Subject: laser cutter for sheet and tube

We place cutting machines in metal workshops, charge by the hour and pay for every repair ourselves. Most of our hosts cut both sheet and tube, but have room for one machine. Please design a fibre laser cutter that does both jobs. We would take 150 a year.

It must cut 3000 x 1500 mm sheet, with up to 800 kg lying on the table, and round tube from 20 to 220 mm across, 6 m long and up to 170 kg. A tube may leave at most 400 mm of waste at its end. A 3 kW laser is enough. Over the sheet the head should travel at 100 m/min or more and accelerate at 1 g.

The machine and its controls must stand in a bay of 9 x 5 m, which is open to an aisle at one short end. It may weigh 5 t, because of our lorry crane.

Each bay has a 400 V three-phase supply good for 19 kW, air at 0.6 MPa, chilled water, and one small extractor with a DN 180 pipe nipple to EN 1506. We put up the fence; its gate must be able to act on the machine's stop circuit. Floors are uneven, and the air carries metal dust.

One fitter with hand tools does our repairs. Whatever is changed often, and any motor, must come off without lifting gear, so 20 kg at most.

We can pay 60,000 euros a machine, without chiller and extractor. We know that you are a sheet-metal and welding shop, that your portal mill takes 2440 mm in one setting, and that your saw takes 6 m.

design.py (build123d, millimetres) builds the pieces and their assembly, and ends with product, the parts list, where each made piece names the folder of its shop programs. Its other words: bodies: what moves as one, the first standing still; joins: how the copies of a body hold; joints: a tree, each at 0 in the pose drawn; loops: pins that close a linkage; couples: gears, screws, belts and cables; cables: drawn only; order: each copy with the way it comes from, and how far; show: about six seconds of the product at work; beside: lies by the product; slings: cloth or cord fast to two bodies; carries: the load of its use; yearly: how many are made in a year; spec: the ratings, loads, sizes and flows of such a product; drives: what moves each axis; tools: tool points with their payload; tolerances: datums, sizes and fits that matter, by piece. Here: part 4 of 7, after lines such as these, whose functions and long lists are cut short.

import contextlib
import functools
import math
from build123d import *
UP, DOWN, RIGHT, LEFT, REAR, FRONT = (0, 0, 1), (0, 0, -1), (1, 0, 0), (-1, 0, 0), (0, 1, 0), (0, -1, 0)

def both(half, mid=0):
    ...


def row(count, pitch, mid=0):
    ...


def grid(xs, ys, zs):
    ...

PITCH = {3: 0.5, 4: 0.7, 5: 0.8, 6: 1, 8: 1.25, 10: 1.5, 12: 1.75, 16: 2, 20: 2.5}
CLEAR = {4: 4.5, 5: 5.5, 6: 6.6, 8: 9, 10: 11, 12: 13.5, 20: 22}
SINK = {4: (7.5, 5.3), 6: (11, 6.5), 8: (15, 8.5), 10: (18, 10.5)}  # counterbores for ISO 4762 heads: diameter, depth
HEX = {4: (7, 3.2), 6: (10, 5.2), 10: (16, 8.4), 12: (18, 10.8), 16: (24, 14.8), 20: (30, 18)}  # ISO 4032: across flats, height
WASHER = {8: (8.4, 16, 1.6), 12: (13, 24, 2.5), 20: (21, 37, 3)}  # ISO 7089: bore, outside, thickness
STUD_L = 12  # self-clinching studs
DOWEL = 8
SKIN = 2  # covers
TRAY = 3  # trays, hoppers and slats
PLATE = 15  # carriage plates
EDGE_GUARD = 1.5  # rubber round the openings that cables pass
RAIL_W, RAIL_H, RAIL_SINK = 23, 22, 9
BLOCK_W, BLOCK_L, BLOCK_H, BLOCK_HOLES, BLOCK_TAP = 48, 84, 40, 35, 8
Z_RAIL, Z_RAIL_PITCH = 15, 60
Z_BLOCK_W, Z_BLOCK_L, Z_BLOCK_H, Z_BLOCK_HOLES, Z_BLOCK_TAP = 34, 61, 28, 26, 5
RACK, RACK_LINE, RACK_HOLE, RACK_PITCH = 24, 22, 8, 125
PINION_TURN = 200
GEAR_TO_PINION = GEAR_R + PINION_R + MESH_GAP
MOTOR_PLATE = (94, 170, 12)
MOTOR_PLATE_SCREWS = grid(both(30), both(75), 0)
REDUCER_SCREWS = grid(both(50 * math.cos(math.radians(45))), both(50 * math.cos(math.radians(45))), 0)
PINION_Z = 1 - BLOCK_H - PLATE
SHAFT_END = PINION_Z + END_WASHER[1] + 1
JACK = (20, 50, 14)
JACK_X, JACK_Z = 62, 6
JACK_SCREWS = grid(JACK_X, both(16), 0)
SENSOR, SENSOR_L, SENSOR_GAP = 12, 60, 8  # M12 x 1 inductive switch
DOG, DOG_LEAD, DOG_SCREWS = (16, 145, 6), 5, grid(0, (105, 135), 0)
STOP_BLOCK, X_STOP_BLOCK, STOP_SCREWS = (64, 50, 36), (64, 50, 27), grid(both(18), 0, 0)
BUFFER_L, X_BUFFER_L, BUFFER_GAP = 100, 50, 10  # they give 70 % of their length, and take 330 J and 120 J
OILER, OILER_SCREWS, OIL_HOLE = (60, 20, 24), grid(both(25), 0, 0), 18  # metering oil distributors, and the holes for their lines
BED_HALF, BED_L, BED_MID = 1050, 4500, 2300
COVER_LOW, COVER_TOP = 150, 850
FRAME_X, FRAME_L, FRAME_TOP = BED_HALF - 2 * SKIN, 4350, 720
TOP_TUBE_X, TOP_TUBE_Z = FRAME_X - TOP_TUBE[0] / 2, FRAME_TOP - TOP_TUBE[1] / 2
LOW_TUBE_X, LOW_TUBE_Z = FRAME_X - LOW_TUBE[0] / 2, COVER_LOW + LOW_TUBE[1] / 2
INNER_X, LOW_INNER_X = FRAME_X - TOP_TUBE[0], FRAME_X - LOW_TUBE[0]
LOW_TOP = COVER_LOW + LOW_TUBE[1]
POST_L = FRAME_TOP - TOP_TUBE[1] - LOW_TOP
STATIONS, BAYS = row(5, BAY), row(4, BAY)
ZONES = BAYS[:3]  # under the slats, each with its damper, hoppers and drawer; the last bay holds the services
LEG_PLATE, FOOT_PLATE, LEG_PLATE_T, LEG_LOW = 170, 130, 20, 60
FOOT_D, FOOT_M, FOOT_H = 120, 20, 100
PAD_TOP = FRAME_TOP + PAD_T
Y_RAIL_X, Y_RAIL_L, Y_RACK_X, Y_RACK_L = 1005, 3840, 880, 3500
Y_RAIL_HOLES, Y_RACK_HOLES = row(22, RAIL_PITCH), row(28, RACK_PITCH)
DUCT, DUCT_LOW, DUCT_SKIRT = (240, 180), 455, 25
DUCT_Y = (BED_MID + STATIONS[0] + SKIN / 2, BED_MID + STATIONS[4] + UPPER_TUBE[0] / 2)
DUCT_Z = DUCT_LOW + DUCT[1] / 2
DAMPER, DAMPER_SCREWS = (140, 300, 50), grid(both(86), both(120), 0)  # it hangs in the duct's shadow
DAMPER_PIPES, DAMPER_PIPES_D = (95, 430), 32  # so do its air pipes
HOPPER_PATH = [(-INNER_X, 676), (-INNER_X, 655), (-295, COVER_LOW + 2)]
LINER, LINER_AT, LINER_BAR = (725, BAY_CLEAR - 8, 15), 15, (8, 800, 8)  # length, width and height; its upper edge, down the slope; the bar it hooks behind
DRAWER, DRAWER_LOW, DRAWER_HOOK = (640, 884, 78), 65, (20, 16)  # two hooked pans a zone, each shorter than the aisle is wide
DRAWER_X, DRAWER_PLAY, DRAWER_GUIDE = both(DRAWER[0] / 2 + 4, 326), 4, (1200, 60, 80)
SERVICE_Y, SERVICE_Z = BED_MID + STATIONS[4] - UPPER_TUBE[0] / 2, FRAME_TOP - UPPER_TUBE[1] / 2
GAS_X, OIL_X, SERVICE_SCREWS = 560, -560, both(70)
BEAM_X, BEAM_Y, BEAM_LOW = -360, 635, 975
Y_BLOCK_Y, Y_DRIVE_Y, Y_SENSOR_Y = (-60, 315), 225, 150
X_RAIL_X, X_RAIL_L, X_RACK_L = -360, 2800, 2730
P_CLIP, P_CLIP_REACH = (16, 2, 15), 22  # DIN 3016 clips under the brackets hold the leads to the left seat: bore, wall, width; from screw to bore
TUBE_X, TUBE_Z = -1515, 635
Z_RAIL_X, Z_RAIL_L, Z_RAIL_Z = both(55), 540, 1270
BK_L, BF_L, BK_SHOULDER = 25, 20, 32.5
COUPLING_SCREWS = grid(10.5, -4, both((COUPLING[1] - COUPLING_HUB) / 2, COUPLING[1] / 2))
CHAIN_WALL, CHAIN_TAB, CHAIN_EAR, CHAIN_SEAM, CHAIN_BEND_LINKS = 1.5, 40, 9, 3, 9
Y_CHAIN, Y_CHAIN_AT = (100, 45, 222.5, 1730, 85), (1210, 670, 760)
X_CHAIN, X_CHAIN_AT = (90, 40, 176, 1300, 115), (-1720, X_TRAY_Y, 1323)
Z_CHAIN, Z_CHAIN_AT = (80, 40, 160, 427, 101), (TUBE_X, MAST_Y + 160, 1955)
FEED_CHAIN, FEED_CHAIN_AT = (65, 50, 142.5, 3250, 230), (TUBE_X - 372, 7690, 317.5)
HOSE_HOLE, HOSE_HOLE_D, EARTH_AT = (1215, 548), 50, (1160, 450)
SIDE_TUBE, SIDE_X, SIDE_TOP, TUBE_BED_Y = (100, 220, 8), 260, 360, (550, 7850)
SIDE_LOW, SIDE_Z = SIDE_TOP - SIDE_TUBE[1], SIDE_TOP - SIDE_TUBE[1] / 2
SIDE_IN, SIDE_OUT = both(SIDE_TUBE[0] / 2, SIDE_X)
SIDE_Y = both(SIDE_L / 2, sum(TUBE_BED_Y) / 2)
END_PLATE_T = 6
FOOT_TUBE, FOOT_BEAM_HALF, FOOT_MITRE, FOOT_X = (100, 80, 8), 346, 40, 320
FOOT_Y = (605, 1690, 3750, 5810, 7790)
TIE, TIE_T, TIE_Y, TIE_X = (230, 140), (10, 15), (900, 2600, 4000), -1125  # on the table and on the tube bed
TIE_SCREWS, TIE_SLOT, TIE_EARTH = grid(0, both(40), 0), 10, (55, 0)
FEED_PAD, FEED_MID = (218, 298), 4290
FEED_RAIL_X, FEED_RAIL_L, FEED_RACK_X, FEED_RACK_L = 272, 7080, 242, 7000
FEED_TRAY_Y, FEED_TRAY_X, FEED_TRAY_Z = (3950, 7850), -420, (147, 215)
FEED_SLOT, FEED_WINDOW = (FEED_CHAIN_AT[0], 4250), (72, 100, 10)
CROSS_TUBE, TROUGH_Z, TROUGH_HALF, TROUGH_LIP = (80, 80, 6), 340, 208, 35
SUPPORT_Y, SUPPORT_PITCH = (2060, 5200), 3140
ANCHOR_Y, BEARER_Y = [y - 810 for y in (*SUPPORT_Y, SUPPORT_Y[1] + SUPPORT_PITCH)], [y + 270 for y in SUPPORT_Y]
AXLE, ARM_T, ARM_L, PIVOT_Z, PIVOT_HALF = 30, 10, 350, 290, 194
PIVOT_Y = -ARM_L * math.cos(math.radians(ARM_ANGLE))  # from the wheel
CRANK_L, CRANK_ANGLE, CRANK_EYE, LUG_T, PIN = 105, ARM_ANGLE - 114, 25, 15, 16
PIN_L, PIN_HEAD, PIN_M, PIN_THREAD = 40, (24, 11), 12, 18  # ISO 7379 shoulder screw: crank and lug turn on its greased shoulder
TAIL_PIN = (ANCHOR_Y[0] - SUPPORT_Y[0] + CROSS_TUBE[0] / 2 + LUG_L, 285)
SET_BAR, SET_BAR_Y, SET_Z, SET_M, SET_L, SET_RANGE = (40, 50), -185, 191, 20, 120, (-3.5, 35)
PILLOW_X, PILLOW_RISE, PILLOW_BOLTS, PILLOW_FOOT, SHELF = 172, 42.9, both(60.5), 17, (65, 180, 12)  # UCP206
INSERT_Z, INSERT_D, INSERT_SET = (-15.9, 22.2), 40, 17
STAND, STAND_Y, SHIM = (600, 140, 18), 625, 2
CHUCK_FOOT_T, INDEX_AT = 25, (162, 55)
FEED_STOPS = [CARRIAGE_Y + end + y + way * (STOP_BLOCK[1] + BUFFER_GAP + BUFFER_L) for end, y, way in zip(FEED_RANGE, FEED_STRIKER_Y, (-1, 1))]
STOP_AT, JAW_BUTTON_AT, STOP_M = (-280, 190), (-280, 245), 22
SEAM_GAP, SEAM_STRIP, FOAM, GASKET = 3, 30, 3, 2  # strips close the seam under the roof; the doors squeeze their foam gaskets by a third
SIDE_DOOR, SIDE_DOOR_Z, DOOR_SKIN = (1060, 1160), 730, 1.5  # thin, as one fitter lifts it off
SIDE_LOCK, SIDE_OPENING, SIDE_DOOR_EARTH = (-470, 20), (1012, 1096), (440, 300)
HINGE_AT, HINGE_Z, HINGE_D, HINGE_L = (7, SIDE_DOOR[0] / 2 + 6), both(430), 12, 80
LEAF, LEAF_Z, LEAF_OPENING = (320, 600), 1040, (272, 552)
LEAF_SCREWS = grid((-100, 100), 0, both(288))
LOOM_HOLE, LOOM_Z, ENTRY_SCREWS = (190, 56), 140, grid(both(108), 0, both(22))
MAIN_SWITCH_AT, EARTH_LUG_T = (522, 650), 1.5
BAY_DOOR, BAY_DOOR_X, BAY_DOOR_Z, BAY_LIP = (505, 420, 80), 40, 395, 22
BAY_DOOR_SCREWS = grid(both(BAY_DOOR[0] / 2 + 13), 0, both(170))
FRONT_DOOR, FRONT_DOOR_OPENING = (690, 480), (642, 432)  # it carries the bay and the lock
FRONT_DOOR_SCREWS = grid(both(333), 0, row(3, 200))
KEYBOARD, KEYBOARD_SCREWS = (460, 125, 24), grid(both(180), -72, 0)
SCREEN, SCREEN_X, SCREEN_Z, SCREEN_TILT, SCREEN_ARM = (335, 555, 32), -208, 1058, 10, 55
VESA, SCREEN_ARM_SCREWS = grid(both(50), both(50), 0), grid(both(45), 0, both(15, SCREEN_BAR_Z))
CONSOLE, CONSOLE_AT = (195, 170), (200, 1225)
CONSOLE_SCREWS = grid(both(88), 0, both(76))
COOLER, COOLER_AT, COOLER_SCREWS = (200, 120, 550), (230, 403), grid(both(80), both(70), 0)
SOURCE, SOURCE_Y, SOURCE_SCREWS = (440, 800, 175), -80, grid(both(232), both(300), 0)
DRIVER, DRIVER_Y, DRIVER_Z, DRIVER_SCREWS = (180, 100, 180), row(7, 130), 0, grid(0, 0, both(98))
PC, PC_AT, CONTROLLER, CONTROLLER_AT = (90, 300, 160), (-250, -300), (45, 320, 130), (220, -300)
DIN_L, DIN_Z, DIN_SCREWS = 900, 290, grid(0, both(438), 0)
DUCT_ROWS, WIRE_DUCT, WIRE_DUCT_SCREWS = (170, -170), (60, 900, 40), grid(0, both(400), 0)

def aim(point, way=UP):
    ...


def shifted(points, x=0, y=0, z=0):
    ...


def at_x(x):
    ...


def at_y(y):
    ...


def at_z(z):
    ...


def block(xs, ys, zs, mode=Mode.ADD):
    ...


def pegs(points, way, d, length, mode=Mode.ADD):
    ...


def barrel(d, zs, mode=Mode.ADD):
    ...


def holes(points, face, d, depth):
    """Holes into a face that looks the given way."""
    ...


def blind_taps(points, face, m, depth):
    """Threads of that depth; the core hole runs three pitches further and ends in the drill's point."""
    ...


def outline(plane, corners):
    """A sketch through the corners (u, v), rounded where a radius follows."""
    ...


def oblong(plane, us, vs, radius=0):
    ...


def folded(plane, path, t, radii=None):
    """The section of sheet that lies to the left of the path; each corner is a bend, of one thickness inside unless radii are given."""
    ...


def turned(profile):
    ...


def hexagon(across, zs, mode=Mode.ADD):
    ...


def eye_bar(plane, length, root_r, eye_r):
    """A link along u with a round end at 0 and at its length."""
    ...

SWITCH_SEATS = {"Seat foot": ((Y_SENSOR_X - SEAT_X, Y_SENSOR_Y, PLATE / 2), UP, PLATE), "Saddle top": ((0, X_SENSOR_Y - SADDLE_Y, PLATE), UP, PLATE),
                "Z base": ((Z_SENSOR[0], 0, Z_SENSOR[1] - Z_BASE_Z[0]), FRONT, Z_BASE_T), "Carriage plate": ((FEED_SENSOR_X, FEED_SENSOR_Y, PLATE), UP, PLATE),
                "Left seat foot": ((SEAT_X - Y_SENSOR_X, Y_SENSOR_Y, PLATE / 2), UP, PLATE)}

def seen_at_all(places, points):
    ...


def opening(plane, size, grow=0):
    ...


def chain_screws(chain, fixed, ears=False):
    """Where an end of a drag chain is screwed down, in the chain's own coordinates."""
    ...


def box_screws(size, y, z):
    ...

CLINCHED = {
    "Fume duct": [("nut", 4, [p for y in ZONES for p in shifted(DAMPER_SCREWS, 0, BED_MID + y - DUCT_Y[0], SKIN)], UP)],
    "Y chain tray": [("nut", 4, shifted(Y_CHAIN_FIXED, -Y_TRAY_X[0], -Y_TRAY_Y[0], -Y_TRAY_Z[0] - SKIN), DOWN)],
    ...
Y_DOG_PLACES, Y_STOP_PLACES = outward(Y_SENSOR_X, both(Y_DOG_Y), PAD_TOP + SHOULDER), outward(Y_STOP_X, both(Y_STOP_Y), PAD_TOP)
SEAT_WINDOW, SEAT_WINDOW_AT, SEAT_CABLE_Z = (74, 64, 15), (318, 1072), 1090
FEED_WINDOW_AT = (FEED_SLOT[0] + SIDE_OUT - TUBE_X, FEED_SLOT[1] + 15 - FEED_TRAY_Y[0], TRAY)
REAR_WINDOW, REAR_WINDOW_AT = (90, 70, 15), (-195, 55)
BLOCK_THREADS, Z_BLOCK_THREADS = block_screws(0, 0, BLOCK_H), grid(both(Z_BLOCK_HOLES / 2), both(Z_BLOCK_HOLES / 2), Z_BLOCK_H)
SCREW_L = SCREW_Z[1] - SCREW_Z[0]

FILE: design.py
def make_p_clip():
    """Its foot lies on z = 0, and the leads pass along x."""
    bore, wall, width = P_CLIP
    mouth = [(-width / 2, P_CLIP_REACH, -bore / 2 - wall)]
    with BuildPart() as part:
        block(both(width / 2), (-width / 2, P_CLIP_REACH), (-wall, 0))
        pegs(mouth, RIGHT, bore + 2 * wall, width)
        holes(mouth, LEFT, bore, width)
        holes([(0, 0, 0)], UP, CLEAR[5], wall)
    return part.part


def make_cable_entry():
    """The frame that holds the cables' rubber grips; these are left out"""
    w, h = LOOM_HOLE
    with BuildPart() as part:
        extrude(oblong(at_y(0), both(w / 2 + 22), both(h / 2 + 8), 6), 10, dir=REAR)
        extrude(oblong(at_y(0), both(w / 2 + 2.5), both(h / 2 + 2.5), 22.5), SKIN + 1, dir=FRONT)
        extrude(oblong(at_y(0), both(w / 2), both(h / 2), 20), 10, both=True, mode=Mode.SUBTRACT)
        holes(ENTRY_SCREWS, FRONT, CLEAR[4], 10)
    return part.part


def edge_guard(size, t):
    """Round an opening in sheet that lies from z = 0 down; a plain number is a round hole."""
    def layer(grow, zs, mode=Mode.ADD):
        if isinstance(size, tuple):
            extrude(opening(at_z(zs[0]), size, grow), zs[1] - zs[0], dir=UP, mode=mode)
        else:
            barrel(size + 2 * grow, zs, mode)

    with BuildPart() as part:
        layer(3, (0, 2))
        layer(0, (-t, 0))
        layer(0.7, (-t - 2, -t))
        layer(-EDGE_GUARD, (-t - 2, 2), Mode.SUBTRACT)
    return part.part


def make_hose_grommet():
    return edge_guard(HOSE_HOLE_D, TRAY)


def make_bulkhead_grommet():
    return edge_guard(DAMPER_PIPES_D, SKIN)


def make_seat_grommet():
    return edge_guard(SEAT_WINDOW, SKIN)


def make_tray_grommet():
    return edge_guard(FEED_WINDOW, TRAY)


def make_hood_grommet():
    return edge_guard(REAR_WINDOW, SKIN)


def gasket(outside, inside, screws=()):
    """A frame of foam on the cabinet's skin, which is z = 0."""
    with BuildPart() as part:
        extrude(opening(at_z(0), (*outside, 15)), FOAM)
        extrude(opening(at_z(0), (*inside, 15)), FOAM, mode=Mode.SUBTRACT)
        if screws:
            holes([(x, z, 0) for x, y, z in screws], DOWN, CLEAR[4], FOAM)
    return part.part


def make_door_gasket():
    return gasket([size + 40 for size in SIDE_OPENING], SIDE_OPENING)


def make_leaf_gasket():
    return gasket(LEAF, LEAF_OPENING, LEAF_SCREWS)


def make_front_gasket():
    return gasket(FRONT_DOOR, FRONT_DOOR_OPENING, FRONT_DOOR_SCREWS)


def make_bay_gasket():
    return gasket((BAY_DOOR[0] + 2 * BAY_LIP, BAY_DOOR[1] + 8), (BAY_DOOR[0] - 20, BAY_DOOR[1] - 20), BAY_DOOR_SCREWS)


def make_earth_lug():
    with BuildPart() as part:
        extrude(eye_bar(at_z(0), 20, 7, 4), EARTH_LUG_T)
        pegs([(20, 0, 0)], UP, 6, 12)
        barrel(CLEAR[6], (0, EARTH_LUG_T), Mode.SUBTRACT)
    return part.part


def make_lock_ring():
    with BuildPart() as part:
        hexagon(27, (0, 6))
        barrel(STOP_M, (0, 6), Mode.SUBTRACT)
    return part.part


def make_bay_lock():
    with BuildPart() as part:
        barrel(STOP_M, (-14, 0))
        extrude(oblong(at_z(0), both(14), both(45), 10), 12)
    return part.part

CAM_Z, CAM_T, CAM_L, CAM_RAMP = -14.1, 3, 52, (6, 1.8)


def make_door_lock():
    with BuildPart() as part:
        turned([(6.05, -14), (STOP_M / 2, -14), (STOP_M / 2, 0), (14, 0), (14, 3), (6.05, 3)])
    return part.part


def make_door_handle():
    with BuildPart() as part:
        extrude(oblong(at_z(3.05), both(14), both(45), 10), 9)
        barrel(12, (CAM_Z, 3.05))
        block(both(4), both(4), (CAM_Z - CAM_T + 0.5, CAM_Z))  # square for the cam
        blind_taps([(0, 0, CAM_Z - CAM_T + 0.5)], DOWN, 5, 10)
    return part.part


def make_door_cam():
    """Cranked so that its tip lies behind the cabinet's side; its ramps draw the door onto the gasket."""
    grip, half, (run, rise) = -DOOR_SKIN - GASKET - SKIN - 0.05, 9, CAM_RAMP
    with BuildPart() as part:
        extrude(folded(at_y(0), [(10, CAM_Z), (-19, CAM_Z), (-29, grip), (-CAM_L, grip)], CAM_T), half, both=True)
        for side in (-1, 1):
            ramp = [(side * (half - run), grip), (side * half, grip), (side * half, grip - rise)]
            extrude(outline(at_x(-CAM_L), ramp), CAM_L, dir=RIGHT, mode=Mode.SUBTRACT)
        block(both(4.03), both(4.03), (CAM_Z - CAM_T, CAM_Z), Mode.SUBTRACT)
    return part.part


def make_hinge_pin():
    """The half of a lift-off hinge that is welded to the cabinet."""
    with BuildPart() as part:
        barrel(HINGE_D, (-HINGE_L / 2, 0))
        barrel(7, (0, 25))
        block((-HINGE_AT[0] - GASKET, 0), (-3, 5), (-HINGE_L / 2, 0))
    return part.part


def make_hinge_socket():
    with BuildPart() as part:
        barrel(HINGE_D, (0.05, HINGE_L / 2))
        block((DOOR_SKIN - HINGE_AT[0], 0), (-18, 0), (0.05, HINGE_L / 2))
        barrel(7.1, (0, 28), Mode.SUBTRACT)
    return part.part


def make_loom_socket():
    with BuildPart() as part:
        turned([(0, -2), (12, -2), (12, -14), (16, -14), (16, 0), (21, 0), (21, 8), (17, 8), (17, 22), (12, 22), (12, 4), (0, 4)])
    return part.part


def make_socket_ring():
    with BuildPart() as part:
        hexagon(38, (0, 6))
        barrel(32, (0, 6), Mode.SUBTRACT)
    return part.part


LAMP, LAMP_Z = (60, 66), 140


def make_stack_light():
    with BuildPart() as part:
        turned([(0, -14), (STOP_M / 2, -14), (STOP_M / 2, 0), (28, 0), (28, 8), (10, 22), (10, LAMP_Z - 14), (LAMP[0] / 2, LAMP_Z - 6), (LAMP[0] / 2, LAMP_Z), (0, LAMP_Z)])
    return part.part


def make_lamp():
    with BuildPart() as part:
        barrel(LAMP[0], (0, LAMP[1]))
        chamfer(part.edges().filter_by(GeomType.CIRCLE), 2)
    return part.part


def make_screen():
    w, h, t = SCREEN
    with BuildPart() as part:
        extrude(oblong(at_z(0), both(w / 2), both(h / 2), 8), t)
        block(both(w / 2 - 10), both(h / 2 - 10), (t - 1.5, t), Mode.SUBTRACT)
        block(both(95), (-h / 2 - 55, -h / 2), (6, t - 2))  # key pad
        holes(VESA, DOWN, 4, 9)
    return part.part


def make_keyboard():
    w, depth, t = KEYBOARD
    with BuildPart() as part:
        extrude(oblong(at_z(0), both(w / 2), both(depth / 2, KEYBOARD_SCREWS[0][1]), 8), t - 8)
        for y in row(5, 22, KEYBOARD_SCREWS[0][1]):
            block((15 - w / 2, w / 2 - 130), both(9, y), (0, t - 2))
        with Locations((w / 2 - 65, KEYBOARD_SCREWS[0][1], t - 2)):  # track ball
            Sphere(21)
        holes(KEYBOARD_SCREWS, DOWN, 4, 9)
    return part.part


def make_height_controller():
    w, h = CONSOLE
    with BuildPart() as part:
        extrude(oblong(at_y(0), both(w / 2), both(h / 2), 6), 5, dir=FRONT)
        block(both(w / 2 - 20), (0, 55), both(h / 2 - 20))
        with Locations(*grid(row(5, 30), -6, (-55, -28))):
            Box(22, 2, 18)
        holes(CONSOLE_SCREWS, REAR, CLEAR[4], 5)
    return part.part


def make_controller_display():
    with BuildPart() as part:
        block((-78, 45), (-7, -5), (-5, 68))
    return part.part


COOLER_PORTS = grid(-COOLER[0] / 2, (-20, 20), 150)


def make_cabinet_cooler():
    """Its fan draws the cabinet's air in at the top and blows it out over a water coil."""
    w, depth, h = COOLER
    with BuildPart() as part:
        extrude(oblong(at_z(0), both(w / 2), both(depth / 2), 6), h)
        block(both(w / 2), both(depth / 2 + 20), (0, 4))
        holes([(0, -depth / 2, h - 110)], FRONT, 140, 10)
        with Locations(*grid(0, -depth / 2, row(6, 16, 260))):
            Box(w - 40, 20, 8, mode=Mode.SUBTRACT)
        holes(COOLER_SCREWS, DOWN, CLEAR[6], 4)
    return part.part


def make_laser_source():
    w, depth, h = SOURCE
    with BuildPart() as part:
        extrude(oblong(at_z(0), both(w / 2), both(depth / 2), 6), h)
        block(both(w / 2 + 24), both(330), (0, 4))
        holes(SOURCE_SCREWS, DOWN, CLEAR[6], 4)
    return part.part


def make_servo_driver():
    depth, w, h = DRIVER
    with BuildPart() as part:
        block((0, 4), both(w / 2), both(h / 2 + 16))
        block((0, depth), (-w / 2, w / 2 - 30), both(h / 2))
        with Locations(*grid(60, row(3, 10, w / 2 - 12), 0)):  # heat sink
            Box(120, 3, h)
        block((depth, depth + 14), (-40, -22), (-80, 40))  # terminals
        holes(DRIVER_SCREWS, LEFT, CLEAR[4], 4)
    return part.part


def panel_box(size):
    depth, w, h = size
    with BuildPart() as part:
        block((0, 4), both(w / 2 + 16), both(h / 2 - 15))
        extrude(oblong(at_x(0), both(w / 2), both(h / 2), 5), depth, dir=RIGHT)
        holes(box_screws(size, 0, 0), LEFT, CLEAR[4], 4)
    return part.part


def make_industrial_pc():
    return panel_box(PC)


def make_motion_controller():
    return panel_box(CONTROLLER)


def make_din_rail():
    with BuildPart() as part:
        hat = [(0, 13.5), (6.5, 13.5), (6.5, 17.5), (7.5, 17.5), (7.5, 12.5), (1, 12.5)]  # EN 60715 TH35-7.5
        extrude(outline(at_y(0), hat + [(x, -z) for x, z in hat[::-1]]), DIN_L / 2, both=True)
        holes(DIN_SCREWS, LEFT, CLEAR[4], 1)
    return part.part


def din_module(width, height, depth, poles):
    with BuildPart() as part:
        for y in row(poles, width / poles):
            block((8.5, depth - 20), both(width / poles / 2 - 0.4, y), both(height / 2))
        block((7.5, depth), both(width / 2 - 1), both(22))
        for side in (1, -1):  # hooks that snap behind the rail's lips
            extrude(outline(at_y(0), [(x, side * z) for x, z in ((7.5, 17.6), (6.4, 17.6), (6.4, 17), (5.4, 17), (2, 18), (2, 19), (7.5, 19))]), width / 2 - 1, both=True)
    return part.part


# name: middle, width, height, depth, poles
DIN_MODULES = {"Breaker row": (-300, 216, 85, 78, 12), "Contactor": (-130, 75, 120, 125, 3), "Safety relay": (-40, 45, 100, 120, 2),
               "Power supply": (60, 85, 125, 130, 1), "Terminal row": (270, 240, 60, 55, 20)}


def make_breaker_row():
    return din_module(*DIN_MODULES["Breaker row"][1:])


def make_contactor():
    return din_module(*DIN_MODULES["Contactor"][1:])


def make_safety_relay():
    return din_module(*DIN_MODULES["Safety relay"][1:])


def make_power_supply():
    return din_module(*DIN_MODULES["Power supply"][1:])


def make_terminal_row():
    return din_module(*DIN_MODULES["Terminal row"][1:])


def make_wire_duct():
    depth, length, h = WIRE_DUCT
    with BuildPart() as part:
        block((0, depth), both(length / 2), both(h / 2))
        block((4, depth), both(length / 2), both(h / 2 - 2), Mode.SUBTRACT)
        with Locations(*grid(depth, row(14, 65), 0)):
            Box(2 * depth - 24, 28, h, mode=Mode.SUBTRACT)
        holes(WIRE_DUCT_SCREWS, LEFT, CLEAR[4], 4)
    return part.part


# ---------------------------------------------------------------- the list of pieces
PIECES = {}
STEEL, SHEET, ALUMINIUM = "mild steel S235", "steel DC01", "aluminium 6061-T6"
WHITE, LIGHT, GREY, DARK, BLUE = "#f2f2f4 paint", "#d4d5d8 paint", "#8e8f92 paint", "#2c2d30 paint", "#0b4a7d paint"
BLACK, BRIGHT, ZINC = "#1c1c1e plastic", "steel", "zinc steel"


def made(material, finish, *names):
    for name in names:
        PIECES[name] = {"folder": name.lower().replace(" ", "_"), "material": material, "finish": finish}


def bought(what, name, finish, material, grams, threads=(), **more):
    PIECES[name] = {"bought": what, "finish": finish, "material": material, "grams": grams, **({"threads": list(threads)} if threads else {}), **more}


def tapped(points, face, m, depth, pitch=None):
    return [{"male": False, "d": m, "pitch": pitch or PITCH[m], "from": list(p), "to": list(Vector(p) - Vector(face) * depth)} for p in points]


def stud(m, zs, pitch=None):
    return [{"male": True, "d": m, "pitch": pitch or PITCH[m], "from": [0, 0, zs[0]], "to": [0, 0, zs[1]]}]


made(STEEL, DARK, "Bed top tube", "Bed lower tube", "Bed post", "Bed leg", "Lower cross tube", "Upper cross tube", "Leg plate", "Foot plate", "Castor pad", "Front bulkhead",
     "Bulkhead", "Hopper sheet", "Liner bar", "Hopper wall", "Duct end", "Duct socket", "Drawer guide", "Table tie", "Tube bed tie", "Foot beam", "Cross member", "Pillow shelf", "Cylinder lug",
     "Setting bar", "Chuck stand", "Y rail pad", "Mirrored Y rail pad", "Y rack pad", "Mirrored Y rack pad", "Front feed rail pad", "Feed rail pad", "Rear feed rail pad",
     "Front feed rack pad", "Feed rack pad", "Rear feed rack pad", "Stop shelf", "Carriage plate")
made(STEEL, GREY, "Support arm", "Support crank")
made("structural steel S355", GREY, "Pivot shaft")
made(SHEET, DARK, "Fume duct", "Duct roof", "Scrap drawer", "Offcut tray")
made(STEEL, "blackened steel", "Slat", "Slat carrier", "Deck ledge", "Cross tube cap", "Duct cap", "Hopper liner")
made(STEEL, "blackened steel", "Jack block", "Stop block", "X stop block", "Limit dog", "Chuck shim")
made(STEEL, BLUE, "Side member", "Shoe side member", "Window side member", "Tube bed end", "Feed chain tray")
made(STEEL, LIGHT, "Seat foot", "Left seat foot", "Seat cap", "Seat rib", "Seat web", "Socket plate", "Y chain bracket", "X tray bracket", "Shoe bracket")
made(STEEL, WHITE, "Cable mast", "Mast cap", "Cabinet floor", "Keyboard shelf", "Screen arm", "Screen bar", "Hood tab")
made(SHEET, LIGHT, "Side panel", "Y chain tray", "X chain tray", "X tray lid", "Long cable cover", "Cross cable cover")
made(SHEET, GREY, "Front lid", "Deck plate")
made(SHEET, "#505154 paint", "Front trough", "Long trough")
made(SHEET, WHITE, "Guard strip", "Front cover", "Rear cover", "Rear lid", "Beam end cover", "Beam end wall", "Seat side", "Seat front", "Seat back",
     "Hood right side", "Hood left side", "Hood front", "Hood back", "Rear hood", "Rear hood front", "Rear hood back", "Rear hood door", "Cabinet left side",
     "Cabinet right side", "Cabinet door", "Cabinet front", "Cabinet back", "Cabinet leaf", "Cabinet roof", "Roof cheek", "Seam strip", "Front door", "Bay door", "Panel rail", "Door rib")
made("galvanised steel DX51D", ZINC, "Mounting panel")
made(ALUMINIUM, "aluminium", "Beam", "Motor plate", "Saddle top", "Saddle front", "Z base", "Z motor plate", "Nut bracket", "Slide riser", "Z slide")
made("steel C45", BRIGHT, "Wheel axle")
made("acetal (POM)", "#3a3b3e plastic", "Wheel half")
made("acetal (POM)", "#e6e6e6 plastic", "Chain shoe")
made("FR4", "#1f6b3a plastic", "Signal board")
made("acrylic", "#0f3a3c plastic", "Bay window")
made(STEEL, LIGHT, "Outer seat rib")
PIECES["Tube bed front"] = PIECES["Tube bed end"] | {"finish": DARK}
for name, (point, face, depth) in SWITCH_SEATS.items():
    PIECES[name]["threads"] = tapped([point], face, SENSOR, depth, 1)

bought("levelling foot 120 x M20", "Levelling foot", DARK, "steel", 1100, stud(FOOT_M, (16, FOOT_H)))
bought("swivel castor 50 with M12 stem", "Drawer castor", BLACK, "steel", 150, stud(12, (0, 18)))
bought("braked swivel castor 75 with M12 stem", "Cabinet castor", BLACK, "steel", 550, stud(12, (0, 18)))
bought("rubber buffer 25 x 27 with M8 stud", "Z buffer", "black rubber", "rubber", 30, stud(8, (0, -12)))
for name, (w, _, h), length, grams in (("Buffer", STOP_BLOCK, BUFFER_L, 190), ("X buffer", X_STOP_BLOCK, X_BUFFER_L, 90)):
    bought(f"cellular polyurethane buffer {w} x {h - 2} x {length} with steel back, M8", name, "#c9b36a rubber", "polyurethane", grams, tapped([(0, 0, 0)], DOWN, 8, 14))
bought("inductive proximity switch M12, 24 V PNP, normally closed", "Proximity switch", "chrome", "brass", 30, stud(SENSOR, (0, SENSOR_L - 6), 1))
bought("flat inductive switch, 24 V PNP, normally closed", "Flat switch", BLACK, "PBT", 25)
bought("metering oil distributor", "Oil distributor", "brass", "brass", 170)

for axis, length in (("Y", Y_RAIL_L), ("X", X_RAIL_L), ("Feed", FEED_RAIL_L)):
    what = f"linear guide HGH25CA, rail {length} with two blocks"
    bought(what, f"{axis} rail", BRIGHT, "steel", round(3.21 * length))
    bought(what, f"{axis} block", BRIGHT, "steel", 510, tapped(BLOCK_THREADS, UP, 6, BLOCK_TAP))
what = f"linear guide HGH15CA, rail {Z_RAIL_L} with two self-lubricating blocks"
bought(what, "Z rail", BRIGHT, "steel", 780)
bought(what, "Z block", BRIGHT, "steel", 180, tapped(Z_BLOCK_THREADS, UP, 4, Z_BLOCK_TAP))

for axis, length in (("Y", Y_RACK_L), ("X", X_RACK_L), ("Feed", FEED_RACK_L)):
    what = f"helical rack set, module 2, hardened and ground: rack {length} and pinion of 30 teeth"
    bought(what, f"{axis} rack", "blackened steel", "steel", 4 * length)
    bought(what, f"{axis} pinion", BRIGHT, "steel", 520)

for kind, what, servo, rotor in (("Main", "AC servo motor 1.3 kW 400 V, 8.34 N m, 23-bit encoder, with planetary reducer 5:1", 5600, 1800),
                                 ("Feed", "AC servo motor 1.3 kW 400 V, 8.34 N m, 23-bit encoder, with planetary reducer 10:1", 5600, 1800),
                                 ("X", "AC servo motor 1 kW 400 V, 3.18 N m, 23-bit encoder, with planetary reducer 5:1", 2200, 800)):
    bought(what, f"{kind} reducer", "aluminium", "steel", 3200, tapped(REDUCER_SCREWS, DOWN, 6, 13))
    bought(what, f"{kind} reducer output", BRIGHT, "steel", 1500, tapped([(0, 0, SHAFT_END - MOTOR_PLATE[2])], DOWN, 8, 19))
    bought(what, f"{kind} servo", DARK, "steel", servo)
    bought(what, f"{kind} rotor", BRIGHT, "steel", rotor)
bought("shaft end washer 40 x 6, countersunk for M8", "End washer", "blackened steel", "steel", 50)
bought("heavy washer DIN 7349, 13 x 30 x 6, for M12", "Heavy washer M12", ZINC, "steel", 27)
bought("heavy washer DIN 7349, 6.4 x 17 x 3, for M6", "Heavy washer M6", ZINC, "steel", 4.6)
what = "AC servo motor 400 W, 1.27 N m, with 24 V spring-applied brake and 23-bit encoder"
bought(what, "Z servo", DARK, "steel", 1350)
bought(what, "Z rotor", BRIGHT, "steel", 450)
bought("clamp coupling 30 x 38, bores 10 and 14, 7.4 N m", "Coupling", "aluminium", "aluminium", 60, tapped(shifted(COUPLING_SCREWS, y=4.75), FRONT, 4, 8))
bought("ball screw SFU1610 with its self-lubricating nut", "Ball screw", BRIGHT, "steel", 750, stud(12, (SCREW_L + BK_L, SCREW_L + BK_L + 14), 1))
bought("ball screw SFU1610 with its self-lubricating nut", "Ball nut", BRIGHT, "steel", 230)
bought("bearing block BK12 with paired angular-contact bearings", "Fixed bearing", "blackened steel", "steel", 360)
bought("bearing block BK12 with paired angular-contact bearings", "Fixed bearing rings", BRIGHT, "steel", 50)
bought("self-locking bearing nut RN12, M12 x 1", "Bearing nut", "blackened steel", "steel", 15, tapped([(0, 0, 8)], UP, 12, 8, 1))
bought("bearing block BF12", "Floating bearing", "blackened steel", "steel", 300)

what = "fibre laser cutting head 3 kW with 24 V focus motor actuator and capacitive height sensor"
bought(what, "Cutting head", "aluminium", "aluminium", 3100)
bought(what, "Head drawer", "#b5231d paint", "aluminium", 80)
bought(what, "Ceramic ring", "#f0ece0 plastic", "ceramic", 15)
bought(what, "Nozzle", "copper", "copper", 15)
bought(what, "Optic", "clear", "glass", 12)
bought(what, "Focus lens", "clear", "glass", 90)
bought(what, "Fibre plug", "chrome", "steel", 200)

LUG_THREADS = tapped(shifted(MOTOR_PLATE_SCREWS, GEAR_TO_PINION), UP, 8, PLATE) + tapped([(*INDEX_AT, 0)], UP, SENSOR, PLATE, 1)
what = "pneumatic through chuck 220 with jaw cylinders and their 24 V valves, ring gear reducer 6:1 and pinion"
bought(what, "Front chuck housing", DARK, "cast iron", 80000, LUG_THREADS)
bought(what, "Front chuck", "#74767a paint", "steel", 100000)
bought(what, "Front jaw", BRIGHT, "steel", 4300)
bought(what, "Front chuck pinion", BRIGHT, "steel", 520)
what = "pneumatic end chuck 220 with jaw cylinders and their 24 V valves, ring gear reducer 6:1 and pinion"
bought(what, "Rear chuck housing", DARK, "cast iron", 42000, LUG_THREADS)
bought(what, "Rear chuck", "#4a4b4e paint", "steel", 60000)
bought(what, "Rear jaw", BRIGHT, "steel", 220)
bought(what, "Rear chuck pinion", BRIGHT, "steel", 520)
bought("steel tube 200 x 3, the work", "Tube stock", "#c9cacd paint", "steel", 101600, prop=True)
bought("pillow block bearing UCP206", "Pillow block", DARK, "cast iron", 950)
bought("pillow block bearing UCP206", "Pillow insert", BRIGHT, "steel", 320, tapped([(0, INSERT_D / 2, INSERT_SET)], REAR, 6, (INSERT_D - AXLE) / 2))
bought("air cylinder 100 x 100 with position sensor and clevises", "Air cylinder", "aluminium", "aluminium", 4800)
bought("air cylinder 100 x 100 with position sensor and clevises", "Piston rod", "chrome", "steel", 3000)
bought(f"shoulder screw {PIN} x {PIN_L}, M{PIN_M}, hardened and ground, to ISO 7379", "Shoulder screw", "blackened steel", "steel", 115, stud(PIN_M, (-PIN_L, -PIN_L - PIN_THREAD)))

for name, grams in (("Front Y bellows", 1200), ("Rear Y bellows", 1200), ("Left X bellows", 1400), ("Right X bellows", 2000)):
    bought(f"fire-proof folding cloth bellows, {name.lower()[:-8]}", name, "#232325 fabric", "fabric", grams)
for name, chain, grams in (("Y chain", Y_CHAIN, 5200), ("X chain", X_CHAIN, 3300), ("Z chain", Z_CHAIN, 1500), ("Feed chain", FEED_CHAIN, 5600)):
    bought(f"closed drag chain {chain[0]} x {chain[1]}", name, "#38393c plastic", "PA6", grams, flexible=True)

bought("louvre damper 140 x 300, air operated", "Damper", ZINC, "steel", 2200)
bought("gas panel: proportional valve 25 bar and valve island 24 V", "Gas panel", "aluminium", "aluminium", 2800)
bought("central oil pump 24 V 30 W, 1 l", "Oil pump", "#d9c98a plastic", "PA6", 2500)
for what, name, finish, grams, zs in (("emergency stop button 22 mm, two NC contacts", "Stop button", "#c8201a plastic", 70, (-14, 0)),
                                      ("push button 22 mm, 24 V, one NO contact", "Jaw button", "#c8201a plastic", 40, (-14, 0)),
                                      ("main switch 400 V 63 A, three poles, lockable, 22 mm", "Main switch", "#c8201a plastic", 260, (-14, 0)),
                                      ("cable gland M22 with cord grip", "Cable gland", BLACK, 12, (-14, 0)),
                                      ("door lock with handle, 22 mm", "Bay lock", BLACK, 110, (-14, 0))):
    bought(what, name, finish, "PA6", grams, stud(STOP_M, zs, 1.5))
what = "quarter-turn door lock 22 mm with handle, friction spring and cam"
bought(what, "Door lock", BLACK, "zinc", 30, stud(STOP_M, (-14, 0), 1.5))
bought(what, "Door handle", BLACK, "zinc", 70, tapped([(0, 0, CAM_Z - CAM_T + 0.5)], DOWN, 5, 10))
bought(what, "Door cam", ZINC, "steel", 25)
for name in ("Hinge pin", "Hinge socket"):
    bought(f"weld-on lift-off hinge {HINGE_D} x {HINGE_L}", name, WHITE, "steel", 45)
for name, size in (("Hose", HOSE_HOLE_D), ("Bulkhead", DAMPER_PIPES_D), ("Seat", SEAT_WINDOW), ("Tray", FEED_WINDOW), ("Hood", REAR_WINDOW)):
    bought(f"rubber grommet {size[0]} x {size[1]}" if isinstance(size, tuple) else f"rubber grommet {size}", f"{name} grommet", "black rubber", "rubber EPDM", 8)
for name, grams in (("Door gasket", 60), ("Leaf gasket", 30), ("Front gasket", 35), ("Bay gasket", 25)):
    bought(f"self-adhesive EPDM foam seal {FOAM} mm, for the {name.split()[0].lower()}", name, "black rubber", "rubber EPDM foam", grams)
bought("cable entry frame with rubber grommets and cord grips", "Cable entry", BLACK, "PA6", 150)
bought(f"rubber-lined cable clip DIN 3016, {P_CLIP[0]} x {P_CLIP[2]}", "Cable clip", ZINC, "steel", 12)
bought("earth lug M6 with toothed lock washer", "Earth lug", ZINC, "copper", 6)
bought(f"weld stud M6 x {STUD_L}, copper plated", "Weld stud M6", "copper", "steel", 2.7, stud(6, (0, STUD_L)))
bought("lock ring M22 x 1.5", "Lock ring", BLACK, "PA6", 4, tapped([(0, 0, 6)], UP, STOP_M, 6, 1.5))
bought("keyed bulkhead socket M32, 40 A", "Loom socket", "chrome", "brass", 120, stud(32, (-14, 0), 1.5))
bought("lock ring M32 x 1.5", "Socket ring", "chrome", "brass", 20, tapped([(0, 0, 6)], UP, 32, 6, 1.5))
what = "stack light 24 V 6 W, three lamps"
bought(what, "Stack light", LIGHT, "aluminium", 250, stud(STOP_M, (-14, 0), 1.5))
LAMPS = {"Green lamp": "#2f9e3f plastic", "Yellow lamp": "#e8d21d plastic", "Red lamp": "#d2201c plastic"}
for name, finish in LAMPS.items():
    bought(what, name, finish, "PC", 70)
bought("touch screen 24 inch with key pad, 24 V 30 W, VESA 100", "Screen", BLACK, "ABS", 5200, tapped(VESA, DOWN, 4, 9))
bought("industrial keyboard with track ball, USB", "Keyboard", BLACK, "ABS", 1300, tapped(KEYBOARD_SCREWS, DOWN, 4, 9))
bought("capacitive height controller 24 V 10 W", "Height controller", "#9db4cc paint", "aluminium", 900)
bought("capacitive height controller 24 V 10 W", "Controller display", "#2a62a8 plastic", "PC", 60)
bought("air-to-water heat exchanger for 1 kW of heat, with fan 24 V 20 W", "Cabinet cooler", LIGHT, "steel", 9000)
bought("fibre laser source 3 kW, 400 V, water cooled", "Laser source", LIGHT, "aluminium", 48000)
bought("servo driver 400 V, 17 A peak, with safe torque off, dynamic brake, braking resistor and brake output", "Servo driver", "#3b3d42 plastic", "PC", 2300)
bought("industrial PC 24 V 60 W", "Industrial PC", DARK, "aluminium", 3000)
bought("motion controller 24 V 15 W, EtherCAT, with inputs and outputs", "Motion controller", DARK, "aluminium", 1200)
bought("DIN rail 35 x 7.5", "DIN rail", ZINC, "steel", 300)
bought("slotted wiring duct 60 x 40", "Wire duct", "#8a8d90 plastic", "PVC", 350)
for name, what, finish, grams in (("Breaker row", "circuit breakers 400 V, 25 A, 25 A and 6 A, clip-on", "#e6e6e6 plastic", 1500),
                                  ("Contactor", "contactor 400 V 50 A, 24 V coil, clip-on", "#55585c plastic", 900),
                                  ("Safety relay", "safety relay 24 V, two channels, with instant and 0.5 s delayed contacts, clip-on", "#e8c81d plastic", 300),
                                  ("Power supply", "power supply 24 V 20 A, clip-on", "aluminium", 1500),
                                  ("Terminal row", "terminal blocks for mains and 24 V, with earth terminals and four 6 A fuse terminals, clip-on", "#8a8d90 plastic", 500)):
    bought(what, name, finish, "PA6", grams)

# ---------------------------------------------------------------- putting it together
# Set screws, and all screws in guides, drives and parts that move, go in with medium thread locker
PLACES, SPOT, BODIES, JOINS, ORDER, JOINTS, COUPLES, LOOPS, DRIVES, SLINGS, BESIDE = {}, {}, {"frame": []}, [], [], [], [], [], [], [], []
CAP, BUTTON, SET, SUNK, BOLT = ("Cap screw", "ISO4762"), ("Button screw", "ISO7380"), ("Set screw", "ISO4026"), ("Sunk screw", "ISO10642"), ("Hexagon bolt", "ISO4017")
UPRIGHT, ACROSS, ABOUT, OVER = Rot(90, 0, 0), Rot(0, 0, -90), Rot(0, 0, 180), Rot(0, 180, 0)


def copies(name, shape):
    return [place * shape for place in PLACES[name]]


def facing(point, way, x_way):
    return Plane(point, x_dir=x_way, z_dir=way).location


def turned_by(place, way):
    return tuple(round(v, 6) for v in (place * Pos(way)).position - place.position)


def lay(name, places, body="frame"):
    """Copies of a piece on a body, and their names."""
    names = []
    for place in places if isinstance(places, list) else [places]:
        PLACES.setdefault(name, []).append(place if isinstance(place, Location) else Pos(place))
        names.append(f"{name}-{len(PLACES[name])}")
        SPOT[names[-1]] = PLACES[name][-1].position
    BODIES.setdefault(body, []).extend(names)
    return names


def step(names, way, travel, *further):
    """They come in from that way; further moves lead on, out through a door."""
    ORDER.append({"put": names, **({"path": [list(Vector(way) * travel), *map(list, further)]} if further else {"from": list(way), "travel": travel})})
    return names


def put(name, places, way=UP, travel=400, body="frame", further=()):
    return step(lay(name, places, body), way, travel, *further)


@contextlib.contextmanager
def aside(group, way=UP, travel=1500, further=()):
    """What is put within it is built on the bench, and then goes in as one."""
    start = len(ORDER)
    yield
    ORDER[start:] = [{"group": group, "steps": ORDER[start:]}]
    step([f"@{group}"], way, travel, *further)


def join(names, others, how="weld", nearest=1):
    for name in names:
        JOINS.extend([name, other, how] for other in sorted(others, key=lambda other: (SPOT[other] - SPOT[name]).length)[:nearest])
    return names


def standard(name, size, points, face, body, travel, on=Location(), further=()):
    PIECES[name] = {"bought": size}
    return put(name, [on * aim(p, face) for p in points], turned_by(on, face), travel, body, further)


def screws(kind, m, length, points, face, body="frame", on=Location(), travel=None, further=()):
    return standard(f"{kind[0]} M{m}x{length}", f"{kind[1]} M{m}x{length}", points, face, body, travel or length + 15, on, further)


def washers(m, points, face, body="frame", on=Location()):
    """Gives the places of the heads that bear on them."""
    standard(f"Washer M{m}", f"ISO7089 M{m}", points, face, body, 20, on)
    return shifted(points, *(Vector(face) * WASHER[m][2]))


def clinched(name, place, way=UP, travel=400, body="frame"):
    """A sheet whose nuts and studs are pressed in first."""
    with aside(f"{name.lower()} {len(PLACES.get(name, ())) + 1}", way, travel):
        sheet = put(name, place, body=body)
        on = PLACES[name][-1]
        for kind, m, points, face in CLINCHED[name]:
            fastener, size, toward = (f"Clinch nut M{m}", f"CLINCH M{m}", face) if kind == "nut" else (f"Clinch stud M{m}", f"STUD M{m}x{STUD_L}", -Vector(face))
            PIECES[fastener] = {"bought": size}
            join(put(fastener, [on * aim(p, toward) for p in points], turned_by(on, face), 15, body), sheet, "press")
    return sheet


def grommet(name, place, body="frame"):
    put(f"{name} grommet", place, turned_by(place, UP), 15, body)


def dowels(length, points, way, body):
    PIECES[f"Dowel {DOWEL}x{length}"] = {"bought": f"ISO2338 {DOWEL}x{length}"}
    return put(f"Dowel {DOWEL}x{length}", [aim(p, way) for p in points], tuple(-Vector(way)), length + 15, body)


def joint(name, kind, on, at, axis, moves=None, **more):
    JOINTS.append({"name": name, "type": kind, "on": on, "moves": moves or name, "at": list(at), "axis": list(axis), **more})


def drive(name, by, rated, peak, speed, **more):
    DRIVES.append({"joint": name, "by": by, "rated": rated, "peak": peak, "speed": speed, **more})


def proximity_switch(place, seat, body):
    """Screwed into a plate, and locked by a nut that far behind its face."""
    put("Proximity switch", place, turned_by(place, UP), 70, body)
    standard("Thin nut M12x1", "ISO4035 M12x1", [(0, 0, seat)], UP, body, 45, place)
    return place


def limit_dogs(places, body="frame"):
    put("Limit dog", places, UP, 50, body)
    screws(CAP, 6, 16, seen_at_all(places, shifted(DOG_SCREWS, z=DOG[2])), UP, body)


def stop_block_on(place, body, buffered=True, thin=False):
    """A fixed stop with its buffer, or a striker without."""
    (_, length, h), out = X_STOP_BLOCK if thin else STOP_BLOCK, turned_by(place, UP)
    name, buffer = ("X stop block", "X buffer") if thin else ("Stop block", "Buffer")
    put(name, place, out, 60, body)
    screws(CAP, 10, 30 if thin else 40, shifted(STOP_SCREWS, z=h - SINK[10][1]), UP, body, place)
    if buffered:
        put(buffer, place * facing((0, -length / 2, h / 2), FRONT, RIGHT), out, 60, body)
        screws(CAP, 8, 60, [(0, length / 2, h / 2)], REAR, body, place, 65)


def oil_distributor(place, body):
    put("Oil distributor", place, UP, 50, body)
    screws(CAP, 4, 20, shifted(OILER_SCREWS, z=OILER[2] / 2), UP, body, place)
    return place


def panel_fitting(name, place, body="frame", further=()):
    """A 22 mm fitting in 2 mm sheet."""
    names = put(name, place, turned_by(place, UP), 60, body)
    put("Lock ring", place * aim((0, 0, -SKIN), DOWN), turned_by(place, DOWN), 100 if further else 50, body, further)
    return names


def earth_point(place, body="frame", on_stud=True, travel=30, further=()):
    """A lug on a spot that is left bare, under a nut on a stud or under a screw of its own."""
    put("Earth lug", place, turned_by(place, UP), travel, body, further)
    if on_stud:
        standard("Nut M6", "ISO4032 M6", [(0, 0, EARTH_LUG_T)], UP, body, travel, place, further)
    else:
        screws(BUTTON, 6, 10, [(0, 0, EARTH_LUG_T)], UP, body, place)
    return place


def levelling_feet(plate, points):
    with_nut = shifted(points, z=LEG_LOW - LEG_PLATE_T - HEX[FOOT_M][1])
    put("Levelling foot", points)
    standard(f"Nut M{FOOT_M}", f"ISO4032 M{FOOT_M}", with_nut, UP, "frame", 100)
    return put(plate, shifted(points, z=LEG_LOW - LEG_PLATE_T))


def guide(axis, place, holes_at, blocks_at, on, moves):
    """A rail with its blocks, which are pushed along for the screws under them."""
    rail_copy, *blocks = step(lay(f"{axis} rail", place, on) + lay(f"{axis} block", [place * Pos(0, y, 0) for y in blocks_at], moves), turned_by(place, UP), 100)
    m, length, seat, reach = (4, 20, Z_RAIL - SINK[4][1], Z_BLOCK_L / 2 + 4) if axis == "Z" else (6, 25, RAIL_H - RAIL_SINK, BLOCK_L / 2 + 5)
    covered = [y for y in holes_at if any(abs(y - at) < reach for at in blocks_at)]
    screws(CAP, m, length, grid(0, [y for y in holes_at if y not in covered], seat), UP, on, place)
    if covered:
        screws(CAP, m, length, grid(0, covered, seat), UP, on, place)
        ORDER[-1]["aside"] = {copy: list(turned_by(place, (0, math.copysign(BLOCK_L + 6, -blocks_at[0]), 0))) for copy in blocks}


def rack_on(axis, place, holes_at, body):
    name, = put(f"{axis} rack", place, UP, 100, body)
    screws(CAP, 6, 25, grid(RACK_HOLE, holes_at, RACK - RAIL_SINK), UP, body, place)
    return name


def geared_servo(name, kind, pinion, place, body, follows, mate, ratio, jack=True):
    """A servo with reducer and pinion on its plate. Gives the motor's fixed and moving part."""
    out, flange, t = turned_by(place, UP), place * Pos(0, 0, MOTOR_PLATE[2]), MOTOR_PLATE[2]
    wheel, rotor = f"{name} pinion", f"{name} rotor"
    if jack:
        put("Jack block", place * Pos(JACK_X, 0, 0), out, 40, body)
        screws(CAP, 6, 25, shifted(JACK_SCREWS, z=JACK[2]), UP, body, place)
    with aside(f"{name} drive", out, 120):
        put("Motor plate", place, out, 50, body)
        unit = step(lay(f"{kind} reducer", flange, body) + lay(f"{kind} servo", flange, body) + lay(f"{kind} reducer output", flange, wheel)
                    + lay(f"{kind} rotor", flange, rotor), out, 80)
        screws(CAP, 6, 16, shifted(REDUCER_SCREWS, z=SINK[6][1]), DOWN, body, place)
        gear, = put(pinion, place * Pos(0, 0, PINION_Z), turned_by(place, DOWN), 70, wheel)
        join([gear], unit[2:3], "press")
        put("End washer", place * Pos(0, 0, PINION_Z + 0.5), turned_by(place, DOWN), 20, wheel)
        screws(SUNK, 8, 20, [(0, 0, PINION_Z + 0.5)], DOWN, wheel, place)
    screws(CAP, 8, 25, washers(8, shifted(MOTOR_PLATE_SCREWS, z=t), UP, body, place), UP, body, place)
    if jack:
        standard("Thin nut M6", "ISO4035 M6", [(JACK_X + JACK[0] / 2, 0, JACK_Z)], RIGHT, body, 10, place)
        screws(CAP, 6, 30, [(MOTOR_PLATE[0] / 2 + 30, 0, JACK_Z)], RIGHT, body, place, 32)
    joint(wheel, "hinge", body, place.position, out)
    joint(rotor, "hinge", body, place.position, out)
    COUPLES.append({"follows": wheel, "drive": follows, "ratio": ratio, "between": [gear, mate], "unit": True})
    COUPLES.append({"follows": rotor, "drive": wheel, "ratio": 10 if kind == "Feed" else 5, "between": [unit[3], unit[2]], "unit": True})
    return [unit[1], unit[3]]


def fit_chain(name, place, chain, on, moves, way, ears=(False, False)):
    SLINGS.append([*put(name, place, way, 300, on), on, moves])
    for fixed, body, eared in zip((True, False), (on, moves), ears):
        face = LEFT if eared else REAR
        screws(BUTTON, 4, 8, shifted(chain_screws(chain, fixed, eared), *(Vector(face) * CHAIN_WALL)), face, body, place)


def fit_bellows(name, place, ends, on, moves):
    copy = put(name, place, UP, 300, on)
    SLINGS.append([*copy, on, moves])
    for end in ends:
        join(copy, end, "glue")
    return copy


PER_MM = 360 / PINION_TURN
MIDDLE = Pos(0, BED_MID, 0)
SIDES = [MIDDLE, MIDDLE * ABOUT]


def on_sides(points, turn=Location()):
    return [side * Pos(p) * turn for side in SIDES for p in points]


# ---- the sheet bed is welded, then milled and drilled; the stress relieving between the two is in no piece's route
# Before beds and seats are painted, their seams are dressed and their sawn and milled edges broken with the hand grinder
leg_points = shifted(grid(both(LOW_TUBE_X), STATIONS, 0) + grid(0, (STATIONS[0], STATIONS[-1]), 0), y=BED_MID)
leg_plates = levelling_feet("Leg plate", leg_points)
legs = join(put("Bed leg", [Pos(p) * UPRIGHT for p in shifted(leg_points, z=(LEG_LOW + COVER_LOW) / 2)]), leg_plates)
lower_tubes = put("Bed lower tube", on_sides([(LOW_TUBE_X, 0, LOW_TUBE_Z)]))
lower_crosses = join(put("Lower cross tube", [MIDDLE * Pos(0, y, LOW_TUBE_Z) * ACROSS for y in STATIONS]), lower_tubes, nearest=2)
join(legs[:-2], lower_tubes)
join(legs[-2:], lower_crosses)
posts = join(put("Bed post", on_sides(grid(LOW_TUBE_X, STATIONS, LOW_TOP + POST_L / 2), UPRIGHT)), lower_tubes)
top_tubes = put("Bed top tube", on_sides([(TOP_TUBE_X, 0, TOP_TUBE_Z)]))
join(posts, top_tubes)
join(put("Hopper wall", (INNER_X, BED_MID + ZONES[1], LOW_TOP), LEFT, 100, further=[(0, 0, 700)]), top_tubes)
bulkhead_points = grid(0, [BED_MID + y for y in STATIONS[:-1]], 0)
bulkheads = join(put("Front bulkhead", bulkhead_points[:1], UP, 700) + put("Bulkhead", bulkhead_points[1:], UP, 700), lower_crosses)
hoppers = join(put("Hopper sheet", [MIDDLE * Pos(0, y, 0) for y in ZONES], UP, 700), top_tubes[1:])
(x0, z0), (x1, z1) = HOPPER_PATH[1:]
slopes = [MIDDLE * facing((x0, y, z0), (z0 - z1, 0, x1 - x0), (x1 - x0, 0, z1 - z0)) * Pos(LINER_AT, 0, SKIN) for y in ZONES]
liner_bars = join(put("Liner bar", [slope * Pos(TRAY, 0, 0) for slope in slopes], UP, 700), hoppers)
with aside("duct", UP, 700):
    duct_floor = clinched("Fume duct", (0, DUCT_Y[0], DUCT_LOW))
    duct = [copy for y in (DUCT_Y[0], sum(DUCT_Y) / 2) for copy in join(put("Duct roof", (0, y, DUCT_LOW + DUCT[1])), duct_floor)]
join(bulkheads, duct_floor)
upper_crosses = join(put("Upper cross tube", [MIDDLE * Pos(0, y, SERVICE_Z) * ACROSS for y in STATIONS]), top_tubes, nearest=2)
join(bulkheads, upper_crosses)
duct_end = join(join(put("Duct end", (0, DUCT_Y[1], DUCT_Z), REAR), duct_floor), upper_crosses)
join(put("Duct socket", aim((0, DUCT_Y[1] + TRAY, DUCT_Z), REAR), REAR), duct_end)
for name in ("Y rail pad", "Mirrored Y rail pad", "Y rack pad", "Mirrored Y rack pad"):
    JOINS.extend([copy, tube, "weld"] for copy, tube in zip(put(name, on_sides([(0, 0, FRAME_TOP)])), top_tubes))
for y in ZONES:
    end = MIDDLE * Pos(DRAWER_X[0] - DRAWER[0] / 2, y, COVER_LOW - DRAWER_GUIDE[2] / 2)
    for turn, way in ((Location(), FRONT), (Rot(180, 0, 0), REAR)):
        join(put("Drawer guide", end * turn * Pos(0, DRAWER[1] / 2 + DRAWER_PLAY, 0), way, 100, further=[(0, 0, -5), (1500, 0, 0)]), lower_crosses)
join(put("Table tie", grid(TIE_X, TIE_Y, SIDE_LOW), LEFT), lower_tubes)

# ---- so is the tube bed, which is then aligned and bolted to it
TUBE_BED = Pos(TUBE_X, 0, 0)


def on_tube_bed(points, turn=Location()):
    return [TUBE_BED * Pos(p) * turn for p in points]


PIVOTS = [TUBE_BED * Pos(0, y + PIVOT_Y, PIVOT_Z) for y in SUPPORT_Y]
TAILS = [TUBE_BED * Pos(0, y + TAIL_PIN[0], TAIL_PIN[1]) for y in SUPPORT_Y]

with aside("tube bed", LEFT, 600):
    foot_plates = levelling_feet("Foot plate", grid(both(FOOT_X, TUBE_X), FOOT_Y, 0))
    foot_beams = join(put("Foot beam", on_tube_bed(grid(0, FOOT_Y, SIDE_LOW - FOOT_TUBE[1] / 2), ACROSS)), foot_plates, nearest=2)
    front_members = put("Shoe side member", on_tube_bed([(-SIDE_X, SIDE_Y[0], SIDE_Z)])) + put("Side member", on_tube_bed([(SIDE_X, SIDE_Y[0], SIDE_Z)], ABOUT))
    rear_members = put("Side member", on_tube_bed([(-SIDE_X, SIDE_Y[1], SIDE_Z)])) + put("Window side member", on_tube_bed([(SIDE_X, SIDE_Y[1], SIDE_Z)]))
    members = front_members + join(rear_members, front_members)
    join(foot_beams, members, nearest=2)
    for name, y in (("Tube bed front", TUBE_BED_Y[0] - END_PLATE_T / 2), ("Tube bed end", TUBE_BED_Y[1] + END_PLATE_T / 2)):
        join(put(name, on_tube_bed([(0, y, SIDE_Z)])), members, nearest=2)
    crosses = join(put("Cross member", on_tube_bed(grid(0, ANCHOR_Y + BEARER_Y, TROUGH_Z - CROSS_TUBE[1] / 2), ACROSS)), members, nearest=2)
    join(put("Cylinder lug", TAILS), crosses)
    join(put("Pillow shelf", [pivot * turn * Pos(SIDE_IN, 0, -PILLOW_RISE) for pivot in PIVOTS for turn in (Location(), ABOUT)]), members)
    join(put("Setting bar", on_tube_bed(grid(0, [y + SET_BAR_Y for y in SUPPORT_Y], SET_Z)), DOWN, 100), members, nearest=2)
    pad_place, pads = TUBE_BED * Pos(0, FEED_MID, SIDE_TOP), []
    for kind, front, rear in zip(("rail", "rack"), front_members, rear_members):
        for name, member in ((f"Front feed {kind} pad", front), (f"Feed {kind} pad", rear), (f"Rear feed {kind} pad", rear)):
            pads += join(put(name, pad_place), [member])
        join(pads[-2:-1], [front])
    for y, beside in zip(FEED_STOPS, (pads[0], pads[2])):
        join(put("Stop shelf", on_tube_bed([(-FEED_PAD[0], y, SIDE_TOP)])), [beside])
    stand = join(put("Chuck stand", on_tube_bed([(0, STAND_Y, SIDE_TOP)])), members, nearest=2)
    join(put("Tube bed tie", [Pos(TIE_X, y, SIDE_LOW - TIE_T[1]) * ABOUT for y in TIE_Y], DOWN), front_members[1:])
    place = TUBE_BED * Pos(-SIDE_OUT, FEED_TRAY_Y[0], FEED_TRAY_Z[0])
    join(clinched("Feed chain tray", place, LEFT), rear_members)
    grommet("Tray", place * Pos(FEED_WINDOW_AT))
screws(CAP, 12, 25, washers(12, [p for y in TIE_Y for p in shifted(TIE_SCREWS, TIE_X, y, COVER_LOW)], UP), UP)
TIE_LUGS = [earth_point(Pos(TIE_X, TIE_Y[-1], z) * turn * Pos(*TIE_EARTH, 0) * Rot(0, 0, angle), on_stud=False) for z, turn, angle in ((COVER_LOW, Location(), 90), (SIDE_LOW, ABOUT, -90))]

# ---- services, guides and racks of the table
for y, station in zip(ZONES, bulkhead_points[1:]):
    place = MIDDLE * Pos(0, y, DUCT_LOW)
    grommet("Bulkhead", aim((DAMPER_PIPES[0], station[1] - SKIN / 2, DAMPER_PIPES[1]), FRONT))
    put("Damper", place, DOWN, 30, further=[(400, 0, 0), (0, 0, 700)])
    screws(BUTTON, 4, 10, shifted(DAMPER_SCREWS, z=-4), DOWN, on=place, travel=100, further=[(400, 0, 0), (0, 0, 700)])
for y, roof in zip(ZONES, (duct[0], duct[0], duct[1])):
    join(put("Duct cap", MIDDLE * Pos(0, y, DUCT_LOW + DUCT[1])), [roof], "rests")
join(put("Hopper liner", [slope * Pos(LINER[0] / 2, 0, 0) for slope in slopes], UP, 700), liner_bars + hoppers, "rests", 2)
for name, x in (("Gas panel", GAS_X), ("Oil pump", OIL_X)):
    put(name, (x, SERVICE_Y, SERVICE_Z))
    screws(BUTTON, 6, 12, grid(SERVICE_SCREWS, -4, 0), FRONT, on=Pos(x, SERVICE_Y, SERVICE_Z))
y_racks = []
for side, sign in zip(SIDES, (1, -1)):
    guide("Y", side * Pos(Y_RAIL_X, 0, PAD_TOP), Y_RAIL_HOLES, [sign * (BEAM_Y + y - BED_MID) for y in Y_BLOCK_Y], "frame", "gantry")
    y_racks.append(rack_on("Y", side * Pos(Y_RACK_X, 0, PAD_TOP), Y_RACK_HOLES, "frame"))
for side in SIDES:
    limit_dogs([side * place for place in Y_DOG_PLACES])
    for place in Y_STOP_PLACES:
        stop_block_on(side * place, "frame")
    put("Side panel", side * Pos(FRAME_X, 0, COVER_LOW), UP, 700)
